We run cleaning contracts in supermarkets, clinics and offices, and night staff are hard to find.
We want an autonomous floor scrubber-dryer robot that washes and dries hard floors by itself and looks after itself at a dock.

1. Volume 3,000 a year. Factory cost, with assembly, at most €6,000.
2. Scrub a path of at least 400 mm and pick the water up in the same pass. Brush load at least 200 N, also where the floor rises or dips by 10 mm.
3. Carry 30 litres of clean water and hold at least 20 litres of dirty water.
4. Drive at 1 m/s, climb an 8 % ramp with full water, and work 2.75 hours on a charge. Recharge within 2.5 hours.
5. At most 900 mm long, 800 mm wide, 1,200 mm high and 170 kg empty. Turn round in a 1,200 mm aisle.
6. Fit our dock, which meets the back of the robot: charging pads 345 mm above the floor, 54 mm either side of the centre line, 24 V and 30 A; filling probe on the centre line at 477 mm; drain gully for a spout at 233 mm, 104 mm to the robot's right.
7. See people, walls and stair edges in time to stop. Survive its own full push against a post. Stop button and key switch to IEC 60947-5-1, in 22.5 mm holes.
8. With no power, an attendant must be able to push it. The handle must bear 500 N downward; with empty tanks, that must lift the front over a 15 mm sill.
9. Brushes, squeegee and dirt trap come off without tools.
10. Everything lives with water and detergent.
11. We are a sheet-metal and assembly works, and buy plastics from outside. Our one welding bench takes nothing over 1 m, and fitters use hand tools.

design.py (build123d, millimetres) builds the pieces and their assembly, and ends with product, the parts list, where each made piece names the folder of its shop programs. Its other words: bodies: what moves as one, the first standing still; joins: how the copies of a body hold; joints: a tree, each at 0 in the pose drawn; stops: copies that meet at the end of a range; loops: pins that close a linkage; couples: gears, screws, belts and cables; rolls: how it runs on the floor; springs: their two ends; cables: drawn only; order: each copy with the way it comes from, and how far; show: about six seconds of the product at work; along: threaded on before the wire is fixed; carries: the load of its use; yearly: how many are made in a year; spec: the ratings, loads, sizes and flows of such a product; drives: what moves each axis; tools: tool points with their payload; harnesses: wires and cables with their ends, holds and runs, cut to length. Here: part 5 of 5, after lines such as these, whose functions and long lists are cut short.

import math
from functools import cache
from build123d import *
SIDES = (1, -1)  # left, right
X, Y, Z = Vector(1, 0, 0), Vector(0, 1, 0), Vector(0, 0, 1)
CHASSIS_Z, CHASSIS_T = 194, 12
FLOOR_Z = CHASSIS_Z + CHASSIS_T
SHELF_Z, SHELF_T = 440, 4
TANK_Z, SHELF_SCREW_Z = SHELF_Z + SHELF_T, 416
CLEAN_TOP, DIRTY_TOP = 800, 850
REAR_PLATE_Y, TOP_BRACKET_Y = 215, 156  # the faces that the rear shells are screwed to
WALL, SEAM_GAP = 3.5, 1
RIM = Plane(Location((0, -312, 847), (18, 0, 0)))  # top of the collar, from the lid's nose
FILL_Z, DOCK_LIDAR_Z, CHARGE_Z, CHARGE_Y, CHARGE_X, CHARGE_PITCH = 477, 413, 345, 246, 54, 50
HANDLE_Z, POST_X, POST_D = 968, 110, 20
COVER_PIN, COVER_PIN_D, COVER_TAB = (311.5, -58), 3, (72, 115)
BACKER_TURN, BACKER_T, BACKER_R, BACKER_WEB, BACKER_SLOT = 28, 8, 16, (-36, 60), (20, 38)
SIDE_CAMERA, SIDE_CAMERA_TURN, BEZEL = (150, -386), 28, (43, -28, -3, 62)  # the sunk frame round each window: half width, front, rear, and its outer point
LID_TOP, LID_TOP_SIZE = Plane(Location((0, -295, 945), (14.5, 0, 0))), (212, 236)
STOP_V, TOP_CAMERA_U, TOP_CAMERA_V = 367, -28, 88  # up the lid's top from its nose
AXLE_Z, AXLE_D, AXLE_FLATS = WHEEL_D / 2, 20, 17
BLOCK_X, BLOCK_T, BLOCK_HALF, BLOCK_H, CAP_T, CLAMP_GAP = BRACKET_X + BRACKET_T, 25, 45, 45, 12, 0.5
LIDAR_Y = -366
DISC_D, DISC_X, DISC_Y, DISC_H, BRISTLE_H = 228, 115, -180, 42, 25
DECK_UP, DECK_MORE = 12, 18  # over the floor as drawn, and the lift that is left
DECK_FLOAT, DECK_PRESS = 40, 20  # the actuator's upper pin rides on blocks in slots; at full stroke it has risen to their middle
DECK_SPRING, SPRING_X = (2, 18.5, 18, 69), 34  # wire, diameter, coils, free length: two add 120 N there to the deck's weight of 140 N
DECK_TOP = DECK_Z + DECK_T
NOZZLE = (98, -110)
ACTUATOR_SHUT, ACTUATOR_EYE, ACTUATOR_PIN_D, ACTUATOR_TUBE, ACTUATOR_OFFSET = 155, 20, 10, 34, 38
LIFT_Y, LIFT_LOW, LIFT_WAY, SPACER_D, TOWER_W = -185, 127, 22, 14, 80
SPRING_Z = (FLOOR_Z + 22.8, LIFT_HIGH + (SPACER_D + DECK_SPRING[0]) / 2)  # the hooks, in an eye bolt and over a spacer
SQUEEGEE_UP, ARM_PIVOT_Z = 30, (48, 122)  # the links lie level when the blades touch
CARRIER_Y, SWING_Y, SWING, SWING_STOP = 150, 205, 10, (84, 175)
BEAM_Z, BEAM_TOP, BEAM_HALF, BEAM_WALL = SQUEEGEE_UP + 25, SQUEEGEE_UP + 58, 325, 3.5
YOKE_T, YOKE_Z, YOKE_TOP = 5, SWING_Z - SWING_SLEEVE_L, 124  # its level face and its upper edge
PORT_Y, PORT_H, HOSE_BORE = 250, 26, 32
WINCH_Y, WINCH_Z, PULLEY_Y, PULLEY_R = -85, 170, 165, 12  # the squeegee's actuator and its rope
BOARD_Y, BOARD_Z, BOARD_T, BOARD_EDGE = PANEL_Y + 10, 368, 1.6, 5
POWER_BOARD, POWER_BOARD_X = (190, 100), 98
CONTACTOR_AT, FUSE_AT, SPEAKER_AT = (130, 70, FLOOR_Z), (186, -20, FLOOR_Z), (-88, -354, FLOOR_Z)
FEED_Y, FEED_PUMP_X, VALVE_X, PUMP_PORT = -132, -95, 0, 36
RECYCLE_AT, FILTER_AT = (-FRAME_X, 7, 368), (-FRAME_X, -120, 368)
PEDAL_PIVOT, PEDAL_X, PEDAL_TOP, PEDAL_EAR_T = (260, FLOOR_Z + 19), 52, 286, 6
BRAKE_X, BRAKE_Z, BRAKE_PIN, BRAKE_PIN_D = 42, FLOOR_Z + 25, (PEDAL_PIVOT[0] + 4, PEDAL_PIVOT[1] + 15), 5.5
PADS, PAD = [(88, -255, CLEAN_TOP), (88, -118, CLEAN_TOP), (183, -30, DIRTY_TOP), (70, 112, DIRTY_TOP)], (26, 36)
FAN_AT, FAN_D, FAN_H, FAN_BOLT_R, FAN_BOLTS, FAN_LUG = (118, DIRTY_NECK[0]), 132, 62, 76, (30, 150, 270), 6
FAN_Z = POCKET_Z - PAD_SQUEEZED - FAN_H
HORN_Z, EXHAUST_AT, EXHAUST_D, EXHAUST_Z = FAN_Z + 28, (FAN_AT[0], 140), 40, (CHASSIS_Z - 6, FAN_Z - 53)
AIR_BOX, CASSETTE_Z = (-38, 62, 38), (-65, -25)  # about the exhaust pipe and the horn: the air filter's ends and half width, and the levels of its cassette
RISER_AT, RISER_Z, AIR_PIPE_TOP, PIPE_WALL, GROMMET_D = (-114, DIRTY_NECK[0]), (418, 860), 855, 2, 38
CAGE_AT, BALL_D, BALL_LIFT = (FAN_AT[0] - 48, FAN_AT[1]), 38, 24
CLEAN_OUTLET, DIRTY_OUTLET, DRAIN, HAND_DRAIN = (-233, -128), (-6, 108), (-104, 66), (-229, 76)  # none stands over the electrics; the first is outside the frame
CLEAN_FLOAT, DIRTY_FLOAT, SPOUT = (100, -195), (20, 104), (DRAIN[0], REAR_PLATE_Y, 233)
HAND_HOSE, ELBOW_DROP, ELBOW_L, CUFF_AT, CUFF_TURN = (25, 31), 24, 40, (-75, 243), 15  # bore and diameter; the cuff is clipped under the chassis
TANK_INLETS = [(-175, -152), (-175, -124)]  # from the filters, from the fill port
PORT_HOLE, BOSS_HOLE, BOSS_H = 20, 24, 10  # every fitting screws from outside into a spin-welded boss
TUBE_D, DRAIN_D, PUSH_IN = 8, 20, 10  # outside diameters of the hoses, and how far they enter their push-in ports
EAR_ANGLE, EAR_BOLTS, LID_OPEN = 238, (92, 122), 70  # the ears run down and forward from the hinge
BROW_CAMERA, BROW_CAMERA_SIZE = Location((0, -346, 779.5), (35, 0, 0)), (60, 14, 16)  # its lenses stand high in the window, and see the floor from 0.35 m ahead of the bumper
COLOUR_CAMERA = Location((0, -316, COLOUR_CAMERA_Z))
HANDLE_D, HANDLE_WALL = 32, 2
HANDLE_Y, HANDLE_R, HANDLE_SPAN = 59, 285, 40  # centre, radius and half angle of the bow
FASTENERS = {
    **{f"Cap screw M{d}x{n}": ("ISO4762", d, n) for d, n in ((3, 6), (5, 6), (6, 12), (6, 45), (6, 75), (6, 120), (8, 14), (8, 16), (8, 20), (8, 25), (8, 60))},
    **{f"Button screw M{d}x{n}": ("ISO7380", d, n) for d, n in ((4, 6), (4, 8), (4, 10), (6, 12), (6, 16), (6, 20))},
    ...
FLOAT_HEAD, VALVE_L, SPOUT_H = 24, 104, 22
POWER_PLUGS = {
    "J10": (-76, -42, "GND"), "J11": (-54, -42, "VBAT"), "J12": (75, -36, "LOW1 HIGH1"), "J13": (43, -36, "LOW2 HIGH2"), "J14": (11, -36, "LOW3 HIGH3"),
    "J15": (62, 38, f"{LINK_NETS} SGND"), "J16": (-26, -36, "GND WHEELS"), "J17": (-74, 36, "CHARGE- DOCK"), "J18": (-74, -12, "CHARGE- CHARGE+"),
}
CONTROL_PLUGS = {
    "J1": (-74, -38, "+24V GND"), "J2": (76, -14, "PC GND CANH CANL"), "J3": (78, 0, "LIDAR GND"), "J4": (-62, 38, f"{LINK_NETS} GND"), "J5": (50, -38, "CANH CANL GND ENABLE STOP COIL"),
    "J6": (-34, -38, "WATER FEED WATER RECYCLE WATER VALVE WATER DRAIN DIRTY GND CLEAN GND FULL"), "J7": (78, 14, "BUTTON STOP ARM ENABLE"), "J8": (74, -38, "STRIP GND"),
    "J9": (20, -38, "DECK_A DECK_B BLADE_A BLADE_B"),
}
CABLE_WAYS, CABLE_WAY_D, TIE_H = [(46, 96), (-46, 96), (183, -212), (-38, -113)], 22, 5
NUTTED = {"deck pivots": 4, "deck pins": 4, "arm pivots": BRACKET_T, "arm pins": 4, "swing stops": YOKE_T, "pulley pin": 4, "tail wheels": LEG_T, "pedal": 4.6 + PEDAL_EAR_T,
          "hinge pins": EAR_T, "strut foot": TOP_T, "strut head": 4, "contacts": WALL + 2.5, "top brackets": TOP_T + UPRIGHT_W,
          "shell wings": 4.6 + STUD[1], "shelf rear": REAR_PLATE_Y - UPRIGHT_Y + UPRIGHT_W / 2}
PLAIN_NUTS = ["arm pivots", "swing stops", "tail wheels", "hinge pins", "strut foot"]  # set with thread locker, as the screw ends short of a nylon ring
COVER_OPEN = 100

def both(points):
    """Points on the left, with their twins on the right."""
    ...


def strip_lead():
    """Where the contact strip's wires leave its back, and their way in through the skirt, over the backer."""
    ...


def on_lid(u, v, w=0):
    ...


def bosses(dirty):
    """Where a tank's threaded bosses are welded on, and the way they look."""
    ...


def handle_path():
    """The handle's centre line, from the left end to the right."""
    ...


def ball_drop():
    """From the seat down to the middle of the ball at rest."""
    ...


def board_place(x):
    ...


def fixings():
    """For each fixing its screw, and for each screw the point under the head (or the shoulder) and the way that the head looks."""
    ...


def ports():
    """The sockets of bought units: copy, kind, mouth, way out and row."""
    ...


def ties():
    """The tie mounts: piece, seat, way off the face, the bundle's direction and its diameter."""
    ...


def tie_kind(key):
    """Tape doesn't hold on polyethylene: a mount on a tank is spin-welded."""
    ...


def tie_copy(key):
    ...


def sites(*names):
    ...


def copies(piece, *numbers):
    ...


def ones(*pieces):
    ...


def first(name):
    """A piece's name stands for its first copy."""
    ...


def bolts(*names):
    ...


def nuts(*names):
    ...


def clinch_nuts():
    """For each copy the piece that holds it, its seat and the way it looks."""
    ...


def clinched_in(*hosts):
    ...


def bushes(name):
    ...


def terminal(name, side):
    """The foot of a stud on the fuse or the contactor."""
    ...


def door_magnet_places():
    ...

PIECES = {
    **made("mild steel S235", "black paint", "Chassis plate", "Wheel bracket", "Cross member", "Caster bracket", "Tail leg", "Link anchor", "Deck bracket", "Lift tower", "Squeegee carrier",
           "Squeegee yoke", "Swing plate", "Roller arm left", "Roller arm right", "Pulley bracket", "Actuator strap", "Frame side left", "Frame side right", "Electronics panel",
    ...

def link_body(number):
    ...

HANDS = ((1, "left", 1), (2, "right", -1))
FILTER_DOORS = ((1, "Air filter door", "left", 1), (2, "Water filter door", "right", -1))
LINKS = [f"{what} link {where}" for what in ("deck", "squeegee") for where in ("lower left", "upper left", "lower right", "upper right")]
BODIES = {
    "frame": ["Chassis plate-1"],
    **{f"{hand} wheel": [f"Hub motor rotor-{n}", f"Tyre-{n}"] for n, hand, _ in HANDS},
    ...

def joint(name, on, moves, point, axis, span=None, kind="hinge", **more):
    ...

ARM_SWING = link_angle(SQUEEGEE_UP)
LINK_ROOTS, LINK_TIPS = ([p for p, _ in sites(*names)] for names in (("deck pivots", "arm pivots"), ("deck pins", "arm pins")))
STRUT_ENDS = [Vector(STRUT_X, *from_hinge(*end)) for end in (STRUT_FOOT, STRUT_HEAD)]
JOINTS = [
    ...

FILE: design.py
    joint("strut stroke", "strut rod", "strut tube", (STRUT_ENDS[0] + STRUT_ENDS[1]) / 2, (STRUT_ENDS[1] - STRUT_ENDS[0]).normalized(), None, "slide"),
    joint("stop button", "lid", "stop button", on_lid(0, STOP_V, 6).position, -LID_TOP.z_dir, [0, 4], "slide", holds_by=["Stop button body-1", "Stop button head-1"]),
    joint("float ball", "frame", "float ball", (*CAGE_AT, AIR_PIPE_TOP - ball_drop()), Z, [0, BALL_LIFT], "slide", holds_by="load"),
    joint("pedal", "frame", "pedal", (0, *PEDAL_PIVOT), -X, [0, 90], holds_by=["Friction washer-1", "Pedal-1"]),
    *(joint(f"{hand} cover", "frame", f"{hand} cover", (side * COVER_PIN[0], COVER_PIN[1], sum(COVER_TAB) / 2), Z * side, [0, COVER_OPEN],
            holds_by=[f"Cover magnet-{n}", f"Cover keeper-{n}"]) for n, hand, side in HANDS),
    *(joint(piece.lower(), "frame", piece.lower(), door_magnet_places()[2 * n - 1].position, X * side, [0, 150], "slide", loose=True,
            holds_by=[f"Door magnet-{2 * n}", f"Door strike-{2 * n}"]) for n, piece, _, side in FILTER_DOORS),
    joint("cassette", "frame", "cassette", (*EXHAUST_AT, HORN_Z + CASSETTE_Z[0]), X, [0, 140], "slide", comes_out=True, after={"air filter door": 150},
          holds_by=["Air filter cassette-1", "Air filter-1"]),
]
LOOPS = [
    *({"between": [LINKS[k], "deck" if k < 4 else "carrier"], "at": tuple(LINK_TIPS[k]), "axis": tuple(X)} for k in (1, 2, 3, 5, 6, 7)),
    {"between": ["deck rod", "deck"], "at": (0, LIFT_Y, LIFT_LOW), "axis": tuple(X)},
    {"between": ["strut tube", "lid"], "at": tuple(STRUT_ENDS[1]), "axis": tuple(X)},
]

JOINS = [
    *([bush, f"Link-{n}", "press"] for n in range(1, 9) for bush in link_body(n)[1:]),
    *([bush, "Swing plate-1", "press"] for bush in copies("Swing bush", 1, 2)),
    *([copy, f"{host}-1", "press"] for copy, (host, *_) in clinch_nuts().items()),  # the sheet flows into each nut's undercut
    *([f"Tank boss-{n}", "Clean tank-1" if n <= len(bosses(False)) else "Recovery tank-1", "weld"] for n, _ in enumerate(bosses(False) + bosses(True), 1)), ["Drain nipple-1", "Recovery tank-1", "weld"],
    *(join for n in range(1, 5) for join in (
        [f"Dowel-{n}", "Chassis plate-1", "press"], [f"Tube end-{n}", f"Upright-{(n + 1) // 2}", "weld"])),
    *([f"Hub magnet-{n}", f"{other}-{(n + 2) // 3}", how] for n in range(1, 7) for other, how in (("Brush hub", "glue"), ("Disc brush ring", "magnet"))),
    *(join for n, hand, _ in HANDS for join in (
        [bushes("hinge pins")[n - 1], f"Lid arm {hand}-1", "press"], [f"Cover pin-{n}", f"Side shell {hand}-1", "press"],
        [f"Handle post-{n}", "Handle-1", "weld"], [f"Handle foot-{n}", f"Handle post-{n}", "weld"], [f"Tube plug-{n}", "Handle-1", "press"],  # MIG fillets round each post; the plugs hold by ribs
        [f"Upright rivet nut-{n}", f"Upright-{n}", "crimp"], [f"Cable pin-{n}", "Pedal-1", "press"], [f"Slide block-{n}", "Actuator pin-2", "press"], [f"Battery pad-{n}", f"Battery clamp-{n}", "glue"],
        [f"Clip nut-{n}", "Front shell-1", "clamp"], [f"Cover magnet-{n}", f"Service cover {hand}-1", "glue"], [f"Tank inlet-{n}", "Clean tank-1", "weld"], [f"Pipe grommet-{n}", "Recovery tank-1", "press"])),
    *(join for n, piece, hand, _ in FILTER_DOORS for k in (2 * n - 1, 2 * n) for join in ([f"Door magnet-{k}", f"{piece}-1", "glue"], [f"Door strike-{k}", f"Side shell {hand}-1", "glue"])),
    *([f"Cable bush-{n}", "Chassis plate-1", "press"] for n, _ in enumerate(CABLE_WAYS, 1)),  # their barbs catch under the plate
    *([tie_copy(key), first(host), "glue" if tie_kind(key) == "Tie mount" else "weld"] for key, (host, *_) in ties().items()),
    ["Riser pipe-1", "Pipe grommet-1", "press"], ["Air pipe-1", "Pipe grommet-2", "press"], ["Air filter-1", "Suction motor-1", "press"],
    ["Pipe grommet-3", "Clean tank-1", "press"], ["Overflow pipe-1", "Pipe grommet-3", "press"], ["Exhaust pipe-1", "Air filter-1", "press"], ["Float cage-1", "Air pipe-1", "press"],
    ["Drain cuff-1", "Hose clip-1", "clamp"], ["Detergent box-1", "Collar-1", "rests"], ["Debris basket-1", "Recovery tank-1", "rests"],
    ["Fan gasket-1", "Suction motor-1", "glue"], ["Hatch gasket-1", "Collar-1", "glue"], ["Fan grommet-1", "Tank shelf-1", "press"],
    *([f"Terminal cap-{n}", host, "press"] for n, host in enumerate(ones("Main fuse", "Main fuse", "Contactor", "Contactor"), 1)),
    ["Cover gasket-1", "Tank cover-1", "glue"], ["Cover gasket-1", "Collar-1", "rests"],
    ["Touchscreen-1", "Lid-1", "glue"], ["Top camera-1", "Lid-1", "glue"], ["Contact strip-1", "Bumper-1", "glue"],  # adhesive tape
    *([f"Tank pad-{n}", "Tank strap-1", "glue"] for n, _ in enumerate(both(PADS), 1)), *([buffer, "Lid pan-1", "glue"] for buffer in copies("Lid buffer", 1, 2)),  # self-adhesive
]


def put(names, way=None, travel=60, **more):
    names = [names] if isinstance(names, str) else names
    return [{"put": [first(n) for n in names], **({"from": tuple(way), "travel": travel} if way else {}), **more}]


def by_way(names, ways, travel):
    """One step for each direction that these copies come from."""
    steps = {}
    for name, way in zip(names, ways):
        steps.setdefault(tuple(round(v, 5) for v in way), []).append(name)
    return [step for way, group in steps.items() for step in put(group, way, travel)]


# How the screws that sit in a recess go on, once they have left their holes; on the left
WAYS_OUT = {"bumper": [(0, 0, -60), tuple(Y.rotate(Axis.Z, BACKER_TURN) * -34), (0, 0, -130)], "shell foot": [(0, 0, -200)], "pedal": [(0, -25, 0), (0, 0, 120)], "hinge ears": [(0, 150, 0)]}


def screw(*names):
    steps = []
    for name in names:
        ways, (kind, _, length) = [way for _, way in sites(name)], FASTENERS[fixings()[name][0]]
        travel = length + (12 if kind == "ISO7379" else 1)
        if name in WAYS_OUT:
            for copy, (p, way) in zip(bolts(name), sites(name)):
                steps += put(copy, path=[tuple(way * travel), *((x if p.X > 0 else -x, y, z) for x, y, z in WAYS_OUT[name])])
        else:
            steps += by_way(bolts(name), ways, travel)
        if name in NUTTED:
            steps += by_way(nuts(name), [-way for way in ways], 6.5 if name in PLAIN_NUTS else 8 if kind == "ISO7379" else 12)
    return steps


def aside(name, *steps):
    return [{"group": name, "steps": sum(steps, [])}]


def with_nuts(*hosts):
    """Each piece gets its self-clinching nuts on the bench."""
    return sum((aside(host, put(host), by_way(clinched_in(host), [clinch_nuts()[copy][2] for copy in clinched_in(host)], 8)) for host in hosts), [])


def bushed_links(numbers, way):
    steps = []
    for n in numbers:
        link, *ends = link_body(n)
        steps += aside(LINKS[n - 1], put(link), put(ends, -sites("deck pivots", "arm pivots")[n - 1][1], 12)) + put(f"@{LINKS[n - 1]}", way(n), 12)
    return steps


def stick(host, but=()):
    """The tie mounts of a piece."""
    return by_way(*zip(*((tie_copy(key), way) for key, (on, _, way, *_) in ties().items() if on == host and key not in but)), 8)


LID_WAY, CUFF_WAY = -Y.rotate(Axis.X, EAR_ANGLE), X.rotate(Axis.Z, CUFF_TURN)
ORDER = sum([
    with_nuts(*dict.fromkeys(host for host, *_ in clinch_nuts().values())),
    # chassis and running gear
    put("Chassis plate"), put(copies("Dowel", 1, 2, 3, 4), -Z, 20), put(copies("Wheel bracket", 1, 2), -Z), screw("wheel brackets"), put("Cross member", -Z), screw("cross member"), stick("Cross member"),
    by_way(copies("Axle block", 1, 2), (X, -X), 30), screw("axle blocks"),
    put("@Caster bracket", -Z), screw("caster bracket"), stick("Caster bracket"), put(["Bumper backer left", "Bumper backer right"], -Z), screw("backers"),
    put(copies("Tail leg", 1, 2), -Z), screw("tail legs"), put("Drain elbow", -Z), put("Drain elbow nut", Z, 40), put("Hose clip", -Z), screw("hose clip"),
    put(["Pedal ear left", "Pedal ear right"], Z), screw("pedal ears"), aside("pedal", put("Pedal"), by_way(copies("Cable pin", 1, 2), (X, -X), 15)), put("@pedal", Z),
    put(copies("Friction washer", 1, 2), Y, 30), screw("pedal"), put("@Rear plate", Z), screw("rear plate"),
    *(aside(f"{hand} upright", put(f"Upright-{n}"), by_way(copies("Tube end", 2 * n - 1, 2 * n), (-Z, Z), 20), put(f"Upright rivet nut-{n}", X * side, 20)) for n, hand, side in HANDS),
    put(["@left upright", "@right upright"], Z), screw("uprights"), put(tie_copy("charge tie"), X, 8),
    # squeegee lift
    put("Actuator seat", -Z), put(["Actuator case-2", "Actuator rod-2"], path=[(0, 0, -30), (0, 400, 0)]), put("Large washer-3", -Z, 10), screw("winch eye"),
    put("Actuator strap", -Z, 200), screw("winch strap"),
    aside("pulley", put("Pulley bracket"), put("Rope pulley", X, 20), screw("pulley pin"), screw("rope keeper")), put("@pulley", -Z), screw("pulley bracket"),
    aside("swing plate", put("Swing plate"), by_way(copies("Swing bush", 1, 2), (Z, -Z), 12), by_way(copies("Swing sleeve", 1, 2), (Z, -Z), 12)),
    aside("carrier", put("@Squeegee carrier"), put("@Squeegee yoke", Y), screw("yoke"), put("Eye bolt", Z, 12), put("Eye bolt nut", -Z, 8), put("@swing plate", Y, 80), screw("swing pin", "swing stops"),
          bushed_links(range(5, 9), lambda n: -X if n < 7 else X), screw("arm pins")),
    put("@carrier", path=[(0, 0, -4), (0, 300, 0)]), screw("arm pivots"), by_way(copies("Tail wheel", 1, 2), (X, -X), 30), screw("tail wheels"),
    *(put([f"Hub motor stator-{n}", f"Hub motor rotor-{n}", f"Tyre-{n}"], X * side) for n, _, side in HANDS), put(copies("Axle cap", 1, 2), -Y, 90), screw("axle caps"),
    put("Drain cuff", CUFF_WAY, 50), put("Drain cap", CUFF_WAY, 15),
    # brush deck
    *(aside(f"{hand} hub", put(f"Brush hub-{n}"), put(copies("Hub magnet", 3 * n - 2, 3 * n - 1, 3 * n), -Z, 20)) for n, hand, _ in HANDS),
    aside("deck", put("@Deck plate"), put("Deck bracket", Z), screw("deck bracket"), bushed_links(range(1, 5), lambda n: X if n < 3 else -X), screw("deck pins"),
          put("@Link anchor", -Y), screw("deck pivots"), put(["Actuator case", "Actuator rod"], Z), put(copies("Pin spacer", 1, 2), -Y, 20), put("Actuator pin", X, 110), put(copies("E clip", 1, 2), -Y, 15),
          put(["Water nozzle", "End nozzle"], Z, 10), *(put([f"Brush motor-{n}", f"Brush motor shaft-{n}"], path=[(0, 0, 28), (side * 200, 0, 0)]) for n, _, side in HANDS), screw("brush motors"),
          put("@left hub", -Z), put("@right hub", -Z), put(copies("Large washer", 1, 2), -Z, 10), screw("hubs"),
          by_way(copies("Deck skirt", 1, 2), (X, -X), 80), by_way(copies("Skirt strip", 1, 2), (X, -X), 80), screw("skirt left", "skirt right")),
    put("@deck", -Z, 320), screw("link anchor"),
    put(["Caster plate", "Caster fork", "Caster wheel"], -Z, 130), screw("caster"),
    put("Actuator pin-2", X, 110), by_way(copies("Pin spacer", 3, 4), (X, -X), 50), by_way(copies("Slide block", 1, 2), (X, -X), 15),
    *(put(f"Lift tower-{n}", path=[(side * 9, 0, 0), (0, -90, 0), (0, 0, 120)]) for n, _, side in HANDS), screw("tower"), put(copies("E clip", 3, 4), -Y, 15),
    put(copies("Eye bolt", 2, 3), path=[(0, 0, 20), (0, -250, 0)]), put(copies("Deck spring", 1, 2), -Y),
    put(copies("Cover keeper", 1, 2), -Z), screw("keepers"),
    # equipment bay
    put(copies("Cable bush", *range(1, len(CABLE_WAYS) + 1)), Z, 20), stick("Chassis plate"),
    put("Battery tray", Z), screw("tray"), put("Battery mat", Z),
    put(["Speaker", "Wheel drive", "Contactor", "Main fuse"], Z), screw("speaker", "wheel drive", "contactor", "fuse"),
    put("Docking lidar", Y), screw("dock lidar"), put(copies("Cable adjuster", 1, 2), -Y, 15), put("Drain spout", -Y, 75), put("Bulkhead nut", Y, 75),
    put(["@Frame side left", "@Frame side right"], Z), screw("frame sides"), stick("Frame side left"),
    aside("panel", put("@Electronics panel"), stick("Electronics panel"), put(copies("Standoff", *range(1, 13)), Y, 8), put(["Power board", "Control board"], Y, 20), screw("standoffs")),
    put("@panel", Z, 260), screw("panel"),
    *(aside(f"{hand} clamp", put(f"Battery clamp-{n}"), put(f"Battery pad-{n}", -Z, 20)) for n, hand, _ in HANDS),
    put("Battery", -X, 400), put(["@left clamp", "@right clamp"], Z), screw("battery clamp"), stick("Battery clamp"), put("Computer", X), screw("computer"),
    put(copies("Terminal cap", 1, 2, 3, 4), Z, 12),
    put("Water pump-2", -X), screw("recycle pump"), put(["Filter head", "Filter bowl-1", "Filter bowl-2"], path=[(0, -PUSH_IN, 0), (-60, 0, 0)]), screw("filter"),
    # tanks
    aside("clean tank", put("Clean tank"), stick("Clean tank"), put(copies("Tank boss", 1, 2), -Z, 10), put(copies("Tank inlet", 1, 2), Z, 12), put(copies("Sealing washer", 1, 2), -Z, 10),
          aside("clean outlet", put("Tank outlet-1"), put("Strainer-1", Z, 15)), put("@clean outlet", -Z, 140), put("Level switch", -Z, 370), put("Pipe grommet-3", -Z, 20), put("Overflow pipe", -Z, 360)),
    aside("recovery tank", put("Recovery tank"), by_way(copies("Tank boss", 3, 4, 5), (-Z, -Z, Z), 10), put("Drain nipple", -Z, 10), by_way(copies("Sealing washer", 3, 4, 5), (-Z, -Z, Z), 10),
          aside("dirty outlet", put("Tank outlet-2"), put("Strainer-2", Z, 15)), put("@dirty outlet", -Z, 140), put("Valve tail", -Z, 20), put("Float switch", Z, 80),
          put(copies("Pipe grommet", 1, 2), -Z, 20), put("Riser pipe", -Z, 460), put("Air pipe", -Z, 250), put(["Float cage", "Float ball"], Z, 120)),
    aside("shelf", put("@Tank shelf"), stick("Tank shelf"), put("Water pump-1", -Z), put("Water valve", path=[(PUSH_IN, 0, 0), (0, 0, -60)]), screw("feed pump", "valve"),
          put(copies("Strap post", 1, 2), Z), screw("post feet"),
          put("Fan grommet", Z, 20), put(copies("Fan spacer", 1, 2, 3), Z), put("Suction motor", Z, 120), screw("fan"), put("Fan gasket", Z, 20), put(["Air filter", "Air filter cassette"], Y, 20), put("Exhaust pipe", -Z, 70)),
    put("@shelf", Z, 480), screw("shelf"), put(copies("Upright spacer", 1, 2), -Z, 20), screw("shelf rear"),
    put("@recovery tank", Z, 540), put(["Drain valve", "Union nut"], path=[(0, 0, -14), (-150, 200, 0)]),
    put("@clean tank", Z, 720), put("Fill port", Y, 25), put("Fill port nut", path=[(0, -22, 0), (0, 0, 80), (0, 100, 0)]),

    aside("strap", put("@Tank strap"), stick("Tank strap"), put(copies("Tank pad", *range(1, 2 * len(PADS) + 1)), -Z, 20)), put("@strap", Z, 120), screw("strap tails", "post heads", "strap foot"),
    aside("brow bracket", put("Brow bracket"), put("Colour camera", -Y), screw("colour camera")), aside("brow cradle", put("Brow cradle"), put("Brow camera", -Y), screw("brow camera")),
    put("@brow bracket", -Y, 90), put("@brow cradle", -Y, 90), screw("brow bracket"),
    by_way(["@Top bracket left", "@Top bracket right"], (X, -X), 30), screw("top brackets"), stick("Upright-1", but=["charge tie"]), stick("Upright-2"),
    put("Debris basket", Z, 130),
    # bumper and lidar
    aside("bumper", put("Bumper"), put("Contact strip", -Y, 200),
          *(put(f"Side camera-{n}", path=[tuple(Y.rotate(Axis.Z, side * SIDE_CAMERA_TURN) * 5), (0, 0, -110)]) for n, _, side in HANDS), screw("side cameras")),
    put("@bumper", -Y, 250), screw("bumper"), put("Lidar", path=[(0, 0, 50), (0, -100, 0)]), screw("lidar"),
    # shells and lid; the front shell slides along the collar's slope, and so comes off by itself
    aside("collar", put("Collar"), put("Hatch gasket", -Z, 20), put(bolts("shell wings"), Z, 60), put(copies("Stud sleeve", 1, 2), -Z), put(copies("Large washer", 4, 5), -Z), put(nuts("shell wings"), -Z)),
    put("@collar", Z, 260), screw("collar"), put("Detergent box", Z, 120), aside("tank cover", put("Tank cover"), put("Cover gasket", -Z, 20)), put("@tank cover", Z, 80),
    aside("front shell", put("Front shell"), put(copies("Clip nut", 1, 2), Y, 20)), put("@front shell", path=[tuple(RIM.y_dir * -105), (0, -330, 0)]), screw("shell foot", "shell top"),
    aside("lid shell", put("Lid"), stick("Lid"), put(["Touchscreen"], Z, 30), put("Top camera", -LID_TOP.z_dir, 20), put(["Stop button body", "Stop button head"], LID_TOP.z_dir), put("Panel nut-3", -LID_TOP.z_dir, 45)),
    aside("lid", put("Lid pan"), put(["@Lid arm left", "@Lid arm right", "Lid camera bracket"], Z), screw("lid arms", "lid stops", "lid camera bracket"), put("Depth camera-1", -Y), screw("lid camera"),
          put(["Gas spring tube", "Gas spring rod"], -Z), screw("strut head"), by_way(bushes("hinge pins"), (-X, X), 12),
          put("@lid shell", Z, 120), screw("lid pan"), put(copies("Lid buffer", 1, 2), -Z, 10), put(copies("Hinge ear", 1, 2), Y, 100), screw("hinge pins")),
    put("@lid", path=[(0, 0, 9), tuple(LID_WAY * 85), (0, 0, 120)]), screw("hinge ears", "strut foot"),
    aside("upper shell", put("Upper rear shell"), put(["Key switch", "Rear camera"], Y), put(copies("Panel nut", 1, 2), -Y, 30)),
    put("@upper shell", Y, 380), screw("upper shell"),
    *(aside(f"{hand} cover", put(f"Service cover {hand}"), put(f"Cover magnet-{n}", -X * side, 80)) for n, hand, side in HANDS),
    *(aside(f"{hand} side", put(f"Side shell {hand}"), put(f"@{hand} cover", -Y, 40), put(f"Cover pin-{n}", -Z)) + put(f"@{hand} side", X * side, 200) + screw(*(f"side {name} {hand}" for name in ("foot", "top", "tip")))
      for n, hand, side in HANDS),
    *(put(copies("Door strike", 2 * n - 1, 2 * n), X * side, 40) + aside(piece.lower(), put(piece), put(copies("Door magnet", 2 * n - 1, 2 * n), -X * side, 10)) + put(f"@{piece.lower()}", X * side)
      for n, piece, _, side in FILTER_DOORS),
    aside("rear shell", put("Rear shell"), put(copies("Contact sleeve", 1, 2), Y), put(copies("Charge contact", 1, 2), Y), screw("contacts")), put("@rear shell", Y, 120), screw("rear shell"),
    aside("handle", put("Handle"), put(copies("Handle post", 1, 2), -Y, 30), put(copies("Handle foot", 1, 2), -Y, 20), by_way(copies("Tube plug", 1, 2), (-(handle_path() % 0), handle_path() % 1), 14)),
    put("@handle", Y, 120), put(bolts("handle"), Y, 200), put(bolts("handle feet"), Y),
    # tools
    *(put([f"Disc brush {part}-{n}" for part in ("core", "ring", "bristles")], -Z) for n in (1, 2)),
    aside("squeegee", put("Squeegee beam"), put("Front blade", -Y, 110), put("Front strap", -Y, 110), screw("front strap"), put("Rear blade", Y, 140), put("Rear strap", Y, 140), screw("rear strap"),
          put(["Roller arm left", "Roller arm right"], Z), screw("roller arms"),
          *(put([f"Squeegee caster {part}-{n}" for part in ("stem", "fork", "wheel")], -Z) for n in (1, 2)), put(copies("Stem nut", 1, 2), Z, 12)),
    put("@squeegee", Y, 220), put(copies("Star knob", 1, 2), Z, 18),
], [])


# Rails. The battery gives 24 V (25.6 nominal).
#   VBAT: battery plug, 50 A fuse, contactor and power board, on 16 mm2 (55 A); 37 A at full load. On the board each branch has its blade fuse:
#   wheel drive 13 A behind 25 A (AWG12 silicone bears 38 A, an XT60 30 A), brushes behind 10 A each, fan behind 15 A.
#   +24V: the battery's 10 A outlet, through the key switch; 7 A. It feeds the control board, and through its fuses the computer (3 A),
#   the lidar (1 A), pumps and valves (3 A) and the stop button's two contacts (4 A, 1 A).
#   +12V (gate drivers, 0.1 A) is made on the power board, +3V3 (0.2 A) on the control board, 5 V for the USB units (3 A) in the computer.
#   The dock's contacts charge the battery at its own port, 30 A on AWG10 and XT90, through an ideal diode and two 20 A fuses in parallel on the power board: off the dock they are dead.
# Drivers and inputs.
#   Hub motors, their Hall sensors, encoders and brakes: wheel drive (hub motor cables), commanded over CAN (chassis loom). It won't drive while the pedal holds the brakes off.
#   Brush motors, 6.3 A each, and suction fan, 11.7 A: a MOSFET, a shunt and its amplifier each on the power board (brush and fan leads).
#   With plus on its red lead a brush motor turns its disc anticlockwise, seen from above. The left one has plus on blue: both discs sweep to the middle at the front.
#   Deck and squeegee actuators, 1.5 A: two H-bridges on the control board (lift loom). The deck's runs from end switch to end switch.
#   Pumps, water valve and drain valve: low-side switches; float switches: inputs (tank loom). The upper clean float stops the dock's filling and the recycle pump.
#   Lidar, cameras, speaker and contact strip: sensor loom. Docking lidar: its own cable. Screen and rear camera: lid loom.
#   The stop button (lid loom) has two channels. STOP feeds both H-bridges and the contactor's coil; ENABLE feeds the wheel drive's torque-off input, the gate drivers
#   and the precharge of VBAT. Either stops wheels, discs and fan, and the brakes close. The controller reads both, and VBAT, which shows a welded contactor.

def end(on, by, point, out, row=None, **more):
    return {"on": on, "by": by, "at": tuple(point), "out": tuple(out), **({"row": tuple(row)} if row else {}), **more}


def lead(on, point, out):
    return end(on, "lead", point, out)


def ring(on, point, out, axis):
    return end(on, "ring M6", point, out, axis)


def board_lug(ref):
    top = board_place(POWER_BOARD_X) * Pos(*POWER_PLUGS[ref][:2], BOARD_T + 5)
    return {"by": "ring M5", "at": tuple(top.position), "out": tuple(-Z), "row": tuple(Y)}


def fork(point, along):
    return {"at": point, "along": tuple(Vector(along).normalized())}


def harness(name, after, runs, wires=(), cables=(), late=None, cover=None, taped=(), **own):
    """Names in the runs are its own ends and forks, ties, ports or the boards' plugs; late gives the step at which one is closed, taped where the taped runs start."""
    ends, holds = {}, {}
    for key in (k for run in runs for k in run if isinstance(k, str)):
        if key in ties():
            _, point, way, along, d = ties()[key]
            item = {"tie": tie_copy(key), "at": tuple(Vector(point) + way * (TIE_H + d / 2)), "along": tuple(along)}
        elif key in POWER_PLUGS | CONTROL_PLUGS:
            item = {"board": "Power board-1" if key in POWER_PLUGS else "Control board-1", "ref": key, "keyed": "by label", **own.get(key, {})}
        else:
            item = own.get(key) or end(*ports()[key], keyed="by label")
        (holds if "along" in item else ends)[key] = item | {"after": step for step, keys in (late or {}).items() if key in keys}
    return {"name": name, "after": after, "ends": ends, "holds": holds, "runs": [{"via": run, "cover": cover or "tape"} if cover or run[0] in taped else run for run in runs],
            "wires": list(wires), "cables": list(cables)}


def loom(plug, first, to, gauge, amps, colours=("red", "black")):
    """Wires from neighbouring pins of a board's plug to a unit."""
    nets = (POWER_PLUGS | CONTROL_PLUGS)[plug][2].split()
    return [[nets[first + k - 1], f"{plug}.{first + k}", f"{to}.{k + 1}", f"{gauge} {colour}", amps] for k, colour in enumerate(colours)]


def usb(a, b, amps=0.4):
    return {"kind": "USB cable", "d": 4, "from": a, "to": b, "amps": amps}


def hose(name, after, a, run, b, kind="PU hose 8x5", d=TUBE_D, late=None):
    """Each end is a copy, the mouth of its push-in port and the way out."""
    a, b = (end(on, "fitting", Vector(mouth) - out * PUSH_IN, out) for on, mouth, out in (a, b))
    return harness(name, after, [["a", *run, "b"]], cables=[{"kind": kind, "d": d, "from": "a", "to": "b"}], late=late, a=a, b=b)


def hub_cable(n, hand, side, run):
    cores = [("U", "yellow 1.0 mm2", 6.5), ("V", "green 1.0 mm2", 6.5), ("W", "blue 1.0 mm2", 6.5), ("BRAKE+", "brown", 0.4), ("BRAKE-", "white", 0.4),
             ("5V", "red", 0.1), ("0V", "black", 0.1), ("A", "grey", 0.01), ("B", "pink", 0.01), ("Z", "violet", 0.01), ("FREE", "orange", 0.01), ("FREE0", "turquoise", 0.01),
             ("HALL_U", "white-yellow", 0.01), ("HALL_V", "white-green", 0.01), ("HALL_W", "white-blue", 0.01)]
    cable = {"kind": "15x0.14 cable", "d": 7.5, "from": "motor", "to": "drive", "cores": [[f"{hand} {net}", str(k), str(k), *rest] for k, (net, *rest) in enumerate(cores, 1)]}
    return harness(f"Hub motor cable {hand}", "Wheel drive-1", [["motor", *run, "drive"]], cables=[cable],
                   motor=lead(f"Hub motor stator-{n}", (side * (BLOCK_X + 1), 0, AXLE_Z), X * -side), drive=end(*ports()[f"{hand} motor port"], fitted_in_place=True, keyed="by colour"))


def beside(point, x=0, y=0, z=0):
    return Vector(point) + Vector(x, y, z)


def tank_inlet(n):
    return f"Tank inlet-{n}", (*TANK_INLETS[n - 1], CLEAN_TOP + 16), Z


FEED_Z = SHELF_Z - PUMP_PORT
LINK_COLOURS = ("brown", "red", "orange", "yellow", "green", "blue", "violet", "grey", "white")
HARNESSES = [
    harness("Battery lead", "Computer-1", [["main port", 99, "supply", 125, (176, -95, 250), "fuse"], ["supply", 89, (174, -98, 278), "J10"]],
            [["B+", "main port.1", "fuse.1", "16 mm2 flex red", 37], ["GND", "main port.2", "J10.1", "16 mm2 flex black", 37]],
            fuse=ring("Main fuse-1", terminal("fuse", -1), -Y, Z), J10=board_lug("J10")),
    harness("Fuse lead", "Computer-1", [["fuse", 96, "contactor"]], [["FUSED", "fuse.1", "contactor.1", "16 mm2 flex red", 37]],
            fuse=ring("Main fuse-1", terminal("fuse", 1), Y, Z), contactor=ring("Contactor-1", terminal("contactor", 1), X, Z)),
    harness("Board supply", "Computer-1", [["contactor", 170, (145, -40, 268), "J11"]], [["VBAT", "contactor.1", "J11.1", "16 mm2 flex red", 37]],
            contactor=ring("Contactor-1", terminal("contactor", -1), -Y, Z), J11=board_lug("J11")),
    harness("Wheel supply", "Computer-1", [["J16", 125, (100, -22, 315), "drive supply"]], loom("J16", 1, "drive supply", "AWG12 silicone", 13, ("black", "red"))),
    harness("Charge leads", "Computer-1", [["J17", 285, (160, 10, 390), (90, 100, 310), "charge tie", 140, (70, 198, 302), (36, 212, 305), "left"], ["charge tie", 175, (65, 196, 296), (0, 222, 308), "right"]],
            [["DOCK", "left.1", "J17.2", "AWG10 silicone red", 30], ["CHARGE-", "right.1", "J17.1", "AWG10 silicone black", 30]],
            **{hand: ring(bolts("contacts")[2 * n - 1], (side * (CHARGE_X - CHARGE_PITCH / 2), CHARGE_Y - WALL - 0.5, CHARGE_Z), -Z, -Y) for n, hand, side in HANDS}),
    harness("Battery charge lead", "Computer-1", [["J18", 355, (165, -25, 320), (165, -70, 262), (166, -110, 275), (175, -160, 365), "charge port"]], loom("J18", 1, "charge port", "AWG10 silicone", 30, ("black", "red"))),
    hub_cable(*HANDS[0], [97, "left axle", 430, (45, 15, 80), (46, 85, 155), (46, 93, 200), (44, 85, 265), (40, 40, 298)]),
    hub_cable(*HANDS[1], [97, "right axle", 395, (-45, 15, 80), (-46, 85, 155), (-46, 93, 200), (-48, 70, 242), (-45, 15, 232)]),
    harness("Brush lead left", "Computer-1", [["motor", 200, (88, -165, 305), (80, -125, 305), (78, -95, 275), "left brush", 125, (22, -70, 275), (45, -42, 312), "J13"]],
            [["LOW2", "J13.1", "motor.2", "AWG16 flex red", 6.3], ["HIGH2", "J13.2", "motor.1", "AWG16 flex blue", 6.3]],  # crossed in the plug, so that this disc turns against the right one
            motor=lead("Brush motor-1", (DISC_X - 20, DISC_Y, DECK_TOP + 176), Z)),
    harness("Brush lead right", "Computer-1", [["motor", 215, (-98, -165, 300), (-102, -125, 290), (-90, -92, 250), "right brush", 150, (0, -65, 262), (18, -42, 312), "J12"]],
            loom("J12", 1, "motor", "AWG16 flex", 6.3, ("blue", "red")), motor=lead("Brush motor-2", (20 - DISC_X, DISC_Y, DECK_TOP + 176), Z)),
    harness("Fan lead", "@shelf", [["fan", 9, "grommet", 245, (122, 8, 390), (118, 2, 320), (104, -22, 296), "J14"]], loom("J14", 1, "fan", "AWG16 silicone", 11.7, ("blue", "red")),  # a drip loop hangs below the plug
            fan=lead("Suction motor-1", (*FAN_AT, FAN_Z - 84), -Z), grommet={"by": "Fan grommet-1", "at": (*FAN_AT, TANK_Z + 12), "along": tuple(Z)}, J14={"fitted_in_place": True}),
    harness("Board link", "Control board-1", [["J4", 110, (0, -40, 402), "J15"]], [*loom("J4", 1, "J15", "AWG24", 0.1, LINK_COLOURS), ["GND>SGND", "J4.10", "J15.10", "AWG24 black", 0.01]]),
    harness("Lift loom", "Computer-1",
            [["J9", 150, (-112, -50, 300), (-85, -92, 270), "lift", 215, (-24, -112, 300), (-15, -118, 360), (0, -145, 350), "deck port"], ["lift", 145, (-25, -108, 252), (-38, -113, 205), "squeegee port"]],
            [*loom("J9", 1, "deck port", "AWG22 flex", 1.5), *loom("J9", 3, "squeegee port", "AWG22", 1.5)], cover="tape"),
    harness("Chassis loom", "Computer-1",
            [["J5", 185, (-148, -45, 300), (-120, -58, 225), "bus", 80, "drive bus"], ["bus", 245, (0, -72, 213), (95, -70, 213), "coil tie", 65, "coil"]],
            [*loom("J5", 1, "drive bus", "AWG24", 0.05, ("yellow", "green", "black", "brown")), *loom("J5", 5, "coil", "AWG22", 0.13)], cover="tape", coil=lead("Contactor-1", beside(CONTACTOR_AT, 0, -20, 14), -Y)),
    harness("Tank loom", "Debris basket-1",
            [["J1", 111, (-15, -50, 310), (-20, -78, 293), "boards"], ["J6", 125, (-45, -42, 318), (-20, -72, 296), "boards", 220, (-82, -92, 292), (-80, -108, 322), "feed", 110, "feed left"],
             ["feed left", 140, (66, -150, 358), (95, -192, 365), "clean float"], ["feed left", 110, (68, -108, 400), (58, -125, 424), "valve"], ["feed left", 170, (68, -150, 350), (115, -190, 355), "logic port"],
             ["feed", 160, (-35, -130, 365), (-35, -200, 392), "feed pump"], ["boards", 300, (-95, -65, 285), (-170, -10, 330), "shelf right", 100, (-170, 95, 400), "drain"],
             ["shelf right", 280, (-185, 85, 380), (-188, 45, 275), (-207, 40, 258), (-235, 52, 262), "recycle pump"],
             ["shelf right", 350, (-170, 135, 428), (-160, 182, 445), (-85, 192, 462), (-42, 185, 500), "key low", 120, "key high", 200, (-26, 160, 715), (-18, 156, 770), (15, 154, 795), "key"],
             ["key high", 325, (-27, 168, 715), (-25, 160, 830), (-15, 135, 905), (10, 108, 925), "dirty float"]],
            [["LOGIC", "logic port.2", "key.1", "AWG16 red", 7], ["+24V", "key.2", "J1.1", "AWG16 orange", 7], ["GND", "logic port.1", "J1.2", "AWG16 black", 7],
             *(wire for k, (to, amps) in enumerate((("feed pump", 0.8), ("recycle pump", 0.8), ("valve", 0.2), ("drain", 0.2), ("dirty float", 0.01))) for wire in loom("J6", 2 * k + 1, to, "AWG22", amps)),
             *loom("J6", 11, "clean float", "AWG22", 0.01, ("red", "black", "white"))], cover="tape"),
    harness("Sensor loom", "Debris basket-1",
            [*([port, free, "sensor side"] for port, free in (("computer supply", 145), ("ethernet", 90), ("audio", 130), ("usb 1", 85), ("usb 2", 90), ("usb 3", 95), ("usb 4", 100))),
             *([plug, free, (-175, -38, 410), "trunk right"] for plug, free in (("J2", 120), ("J3", 110), ("J8", 145))),
             ["trunk right", 290, "trunk left", 305, (185, -45, 395), (207, -50, 384), (222, -110, 375), "sensor side"],
             ["sensor side", 100, "nose", 95, (186, -338, 275), "corner", 125, "lidar supply"], ["corner", 135, "lidar"], ["corner", 230, (0, -348, 272), (-40, -350, 250), "speaker"],
             ["corner", 315, (85, -362, 330), (72, -369, 440), "brow low", 145, "brow high", 135, (68, -322, 755), "brow camera"], ["brow high", 100, "colour camera"],
             ["sensor side", 190, (212, -245, 270), (190, -240, 258), (183, -212, 215), "under", 210, (150, -242, 145), (104, -285, 132), (115, -322, 127), "left camera"],
             ["under", 240, (150, -262, 150), (70, -303, 169), "web", 175, (-80, -305, 160), (-112, -322, 130), "right camera"], ["web", 275, (-90, -303, 155), (-108, -335, 100), (-125, -380, 62), "strip"]],
            [*loom("J2", 1, "computer supply", "AWG22", 2.2, ("red", "black", "yellow", "green")), *loom("J3", 1, "lidar supply", "AWG24", 0.2), *loom("J8", 1, "strip", "AWG24", 0.01),
             ["SPEAKER+", "audio.1", "speaker.1", "AWG22 white", 1.1], ["SPEAKER-", "audio.2", "speaker.2", "AWG22 grey", 1.1]],
            [usb("usb 1", "left camera"), usb("usb 2", "right camera"), usb("usb 3", "brow camera"), usb("usb 4", "colour camera", 0.2), {"kind": "Cat6", "d": 5, "from": "ethernet", "to": "lidar"}],
            late={"@bumper": ("left camera", "right camera", "strip"), "Lidar-1": ("lidar", "lidar supply")}, taped=("trunk right",),
            corner=fork((145, -352, 275), (-5, -1, 0)), under=fork((*CABLE_WAYS[2], 178), -Z), strip=end("Contact strip-1", "solder", *strip_lead(), Z, pitch=2.5),
            lidar=lead("Lidar-1", (30, LIDAR_Y, FLOOR_Z + 24), X), speaker=lead("Speaker-1", beside(SPEAKER_AT, 27, 4, 24), X),
            **{"lidar supply": lead("Lidar-1", (30, LIDAR_Y, FLOOR_Z + 38), X), "colour camera": lead("Colour camera-1", beside(COLOUR_CAMERA.position, 18, -7), X),
               "brow camera": lead("Brow camera-1", (BROW_CAMERA * Pos(BROW_CAMERA_SIZE[0] / 2, 9, 0)).position, X)}),
    harness("Docking lidar cable", "Computer-1", [["lidar", 310, (130, 226, 400), (205, 160, 310), "usb 6"]], cables=[usb("usb 6", "lidar", 0.2)],
            lidar=lead("Docking lidar-1", (56, REAR_PLATE_Y + 14, DOCK_LIDAR_Z), X)),
    harness("Lid loom", "Panel nut-3",
            [["screen port", 64, "lid"], ["stop", 105, tuple(on_lid(-20, 330, -28).position), "lid", 390, (-40, 154, 990), (-44, 164, 925), (-28, 178, 872), (35, 184, 850), "lid high", 145, "lid low", 295, (115, 195, 530), (178, 172, 455), "flank"],
             ["lid high", 215, (45, 185, 875), (32, 140, 900), "rear camera"], ["flank", 120, "display"], ["flank", 140, "usb 5"],
             ["flank", 115, (198, 130, 382), "stop side"], ["stop side", 190, (185, -25, 418), (150, -60, 419), "stop left", 240, "stop right", 100, (-155, -55, 415), (-168, -45, 395), "J7"]],
            [*loom("J7", 1, "stop", "AWG22 flex", 3.1, ("red", "orange")), ["ARM", "J7.3", "stop.3", "AWG22 flex white", 0.2], ["ENABLE", "J7.4", "stop.4", "AWG22 flex brown", 0.2]],
            [usb("display", "screen port", 1.6), usb("usb 5", "rear camera", 0.2)],
            late={"@lid": ("lid high", "lid low", "flank", "display", "usb 5", "stop side", "stop left", "stop right", "J7")}, taped=("stop side",),
            flank=fork((208, 148, 412), (-1, 1, 3)), stop=end("Stop button body-1", "ferrule", on_lid(0, STOP_V - 10, -34).position, -LID_TOP.y_dir, X, pitch=4)),
    harness("Lid camera cable", "Depth camera-1", [["lid camera port", 160, (90, -245, 905), (70, -205, 950), "hub 1"]], cables=[usb("hub 1", "lid camera port")]),
    harness("Top camera cable", "Top camera-1", [["camera", 61, "hub 2"]], cables=[usb("hub 2", "camera", 0.2)],
            camera=lead("Top camera-1", on_lid(TOP_CAMERA_U + 16, TOP_CAMERA_V, -11).position, X)),
    # pushed into the pump before the shelf goes on, and into the tank's outlet from outside the frame
    hose("Clean water hose", "Water pump-1", ("Water pump-1", (FEED_PUMP_X - 38, FEED_Y, FEED_Z), -X), [240, (-168, -155, 398), (-180, -190, 391), (-207, -207, 388), (-232, -186, 397)],
         ("Tank outlet-1", (CLEAN_OUTLET[0], CLEAN_OUTLET[1] - 19, FEED_Z), -Y), late={"@clean tank": ("b",)}),
    hose("Valve hose", "Water valve-1", ("Water pump-1", (FEED_PUMP_X + 38, FEED_Y, FEED_Z), X), [51], ("Water valve-1", (VALVE_X - 26, FEED_Y, FEED_Z), -X)),
    hose("Deck hose", "@shelf", ("Water valve-1", (VALVE_X + 26, FEED_Y, FEED_Z), X), [415, (85, -145, 392), (115, -165, 330), (108, -120, 260), (100, -112, 190)], ("Water nozzle-1", (*NOZZLE, DECK_TOP + 34), Z)),
    hose("Nozzle hose", "Water nozzle-1", ("Water nozzle-1", (NOZZLE[0] - 16, NOZZLE[1], DECK_TOP + 15), -X), [184], ("End nozzle-1", (16 - NOZZLE[0], NOZZLE[1], DECK_TOP + 15), X)),
    hose("Used water hose", "Drain valve-1", ("Tank outlet-2", (DIRTY_OUTLET[0] - 19, DIRTY_OUTLET[1], FEED_Z), -X), [335, (-75, 120, 404), (-130, 134, 398), (-205, 136, 375), (-250, 95, 368)],
         ("Water pump-2", beside(RECYCLE_AT, -PUMP_PORT, 38), Y)),
    hose("Filter hose", "Filter head-1", ("Water pump-2", beside(RECYCLE_AT, -PUMP_PORT, -38), -Y), [35], ("Filter head-1", beside(FILTER_AT, -PUMP_PORT, 74), Y)),
    hose("Return hose", "@clean tank", ("Filter head-1", beside(FILTER_AT, -PUMP_PORT, -74), -Y), [335, (-250, -226, 405), (-266, -185, 500), "return", 320, (-249, -140, 800), (-208, -150, 858)], tank_inlet(1)),
    hose("Drain hose", "Drain valve-1", ("Drain valve-1", (*DRAIN, TANK_Z - BOSS_H - VALVE_L), -Z), [195], ("Drain spout-1", beside(SPOUT, y=-3 - SPOUT_H), -Y), "PU hose 20x16", DRAIN_D),
    hose("Fill hose", "Debris basket-1", ("Fill port-1", (-PORT_HOLE / 2, REAR_PLATE_Y - 16, FILL_Z), -X),
         [170, (-58, 196, 505), "fill low", 190, "fill high", 305, (-92, 190, 848), (-135, 150, 872), (-172, 90, 872), "fill top", 185, (-180, -85, 873)], tank_inlet(2)),
]


def fixed(*points):
    return [["frame", tuple(p), tuple(Vector(way).normalized())] for p, way in points]


def brake_cable(side):
    """The wire from the pedal to its adjuster, and the sheath from there into the motor's hollow shaft."""
    x, (way_x, way_y) = side * BRAKE_X, CABLE_WAYS[0]
    sheath = [((x, REAR_PLATE_Y - 18, BRAKE_Z), -Y), ((x, 140, BRAKE_Z + 2), -Y), ((side * way_x, way_y + 5.5, CHASSIS_Z + 4), -Z), ((side * 85, 45, 105), (side, -1.2, -1.2)),
              ((side * (BLOCK_X - 25), 7, AXLE_Z), X * side), ((side * (BLOCK_X + 1), 7, AXLE_Z), X * side)]
    return [{"d": 1.6, "finish": "stainless steel", "through": [["pedal", (x, *BRAKE_PIN)], *fixed(((x, REAR_PLATE_Y + 11, BRAKE_Z), -Y))]},
            {"d": 5, "finish": "black plastic", "through": fixed(*sheath)}]


ROPE_Y, HAND_Z = PULLEY_Y + PULLEY_R, CHASSIS_Z - ELBOW_DROP
CABLES = [
    {"d": 2.5, "finish": "stainless steel", "through": [["squeegee rod", (0, WINCH_Y + ACTUATOR_SHUT + ACTUATOR_EYE / 2, WINCH_Z), tuple(Y)], ["frame", (0, PULLEY_Y, WINCH_Z), tuple(Y)],
                                                        ["frame", (0, ROPE_Y, WINCH_Z - PULLEY_R), tuple(-Z)], ["carrier", (0, ROPE_Y, YOKE_Z + 24), tuple(-Z)]]},
    {"d": HOSE_BORE + 6, "finish": "black rubber", "through": [["squeegee", (0, PORT_Y, BEAM_TOP + PORT_H), tuple(Z)],
                                                               *fixed(((-3, 175, 266), (-0.1, -0.9, 0.4)), ((-55, 30, 320), (-0.7, -0.6, 0.4)), ((*RISER_AT, RISER_Z[0]), Z))]},
    *(cable for side in SIDES for cable in brake_cable(side)),
    # the hand drain works without power: its concertina hose unclips, and pulls out to 0.8 m
    {"d": HAND_HOSE[1], "finish": "grey plastic", "through": fixed(((*HAND_DRAIN, TANK_Z - 32), -Z), ((*HAND_DRAIN, CHASSIS_Z + 46), -Z))},
    {"d": HAND_HOSE[1], "finish": "grey plastic", "through": fixed(((HAND_DRAIN[0], HAND_DRAIN[1] + ELBOW_L, HAND_Z), Y), (Vector(*CUFF_AT, HAND_Z) - CUFF_WAY * 36, CUFF_WAY))},
]

product = {
    "name": "Autonomous floor scrubber-dryer robot, disc build",
    "yearly": 3000,
    "pieces": PIECES, "bodies": BODIES, "joins": JOINS, "joints": JOINTS, "loops": LOOPS, "order": ORDER, "cables": CABLES, "harnesses": HARNESSES,
    # the rope only pulls: on the floor it goes slack and the squeegee floats
    "couples": [{"follows": "carrier level", "drive": "squeegee lift", "ratio": -ARM_SWING / SQUEEGEE_UP, "cable": True}],
    "stops": [*({"joint": "squeegee swing", "at": -side * SWING, "between": ["Swing plate-1", stop]} for side, stop in zip(SIDES, bolts("swing stops"))),
              *({"joint": "pedal", "at": angle, "between": ["Pedal-1", "Chassis plate-1"]} for angle in (0, 90)),
              *({"joint": "deck float", "at": rise, "between": ["Slide block-1", "Lift tower-1"]} for rise in (0, DECK_FLOAT)),
              *({"joint": "float ball", "at": rise, "between": ["Float ball-1", "Float cage-1"]} for rise in (0, BALL_LIFT)),
              {"joint": "lid", "at": 0, "between": ["Lid buffer-1", "Collar-1"]}, {"joint": "lid", "at": LID_OPEN, "between": [bolts("lid stops")[0], "Hinge ear-1"]}],
    "springs": [{"copy": f"Deck spring-{n}", "from": ["frame", (side * SPRING_X, LIFT_Y, SPRING_Z[0])], "to": ["lift pin", (side * SPRING_X, LIFT_Y, SPRING_Z[1])]} for n, _, side in HANDS],
    "drives": [
        *({"joint": f"{hand} wheel", "by": [f"Hub motor stator-{n}", f"Hub motor rotor-{n}"], "rated": 10, "peak": 30, "speed": 764, "brake": True} for n, hand, _ in HANDS),
        *({"joint": f"{hand} disc", "by": [f"Brush motor-{n}", f"Brush motor shaft-{n}"], "rated": 4.5, "peak": 12, "speed": 1620} for n, hand, _ in HANDS),
        *({"joint": name, "by": [f"Actuator case-{n}", f"Actuator rod-{n}"], "rated": 500, "peak": 600, "speed": 10} for n, name in ((1, "deck lift"), (2, "squeegee lift"))),
    ],
    "rolls": {"along": (0, -1, 0), "wheels": [["left wheel", "Tyre-1"], ["right wheel", "Tyre-2"], ["caster wheel", "Caster wheel-1"]]},
    "tools": [{"on": "Clean tank-1", "at": (0, -195, 605), "payload_kg": 30}],  # the payload is the clean water
    "carries": [{"on": ["Clean tank-1"], "newtons": 300}, {"on": ["Recovery tank-1"], "newtons": 240}],
    # grams; watts: the mean while scrubbing
    "spec": {"size": (700, 810, 1070), "grams": 151000, "volts": 24, "watts": 520, "run_hours": 2.75,
             "loads": [{"on": "Handle-1", "newtons": 500, "way": (0, 0, -1), "at": (0, HANDLE_Y + HANDLE_R, HANDLE_Z + HANDLE_D / 2)},  # lifts the caster over a sill
                       {"on": "Bumper backer left-1", "newtons": 800, "way": (0, 1, 0), "at": (200, -383, 49)}],  # both wheels at their peak torque
             "flows": [{"of": "air", "bar": 0.16, "in": (*RISER_AT, RISER_Z[0] + 3), "out": (*EXHAUST_AT, EXHAUST_Z[0] + 3), "bore": 25},
                       {"of": "air", "bar": 0, "in": (0, PORT_Y, BEAM_TOP - 3), "out": (0, PORT_Y, BEAM_TOP + PORT_H - 3), "bore": 24}]},
    "show": [
        {"move": {"deck lift": -DECK_UP, "deck float": 0, "squeegee lift": -DECK_UP}, "seconds": 1.2},
        {"move": {"deck lift": -DECK_UP - DECK_PRESS, "deck float": DECK_PRESS, "squeegee lift": -SQUEEGEE_UP}, "seconds": 2},
        {"move": {"roll": 1200, "left disc": -3240, "right disc": 3240}, "seconds": 2, "steady": True},
        {"move": {"roll": 1600, "left disc": -4320, "right disc": 4320, "squeegee swing": 8}, "seconds": 0.7, "steady": True},
        {"move": {"deck lift": -DECK_UP, "deck float": 0, "squeegee lift": -DECK_UP, "squeegee swing": 0}, "seconds": 2},
        {"move": {"deck lift": 0, "deck float": 0, "squeegee lift": 0, "lid": LID_OPEN}, "seconds": 1.5},
    ],
}
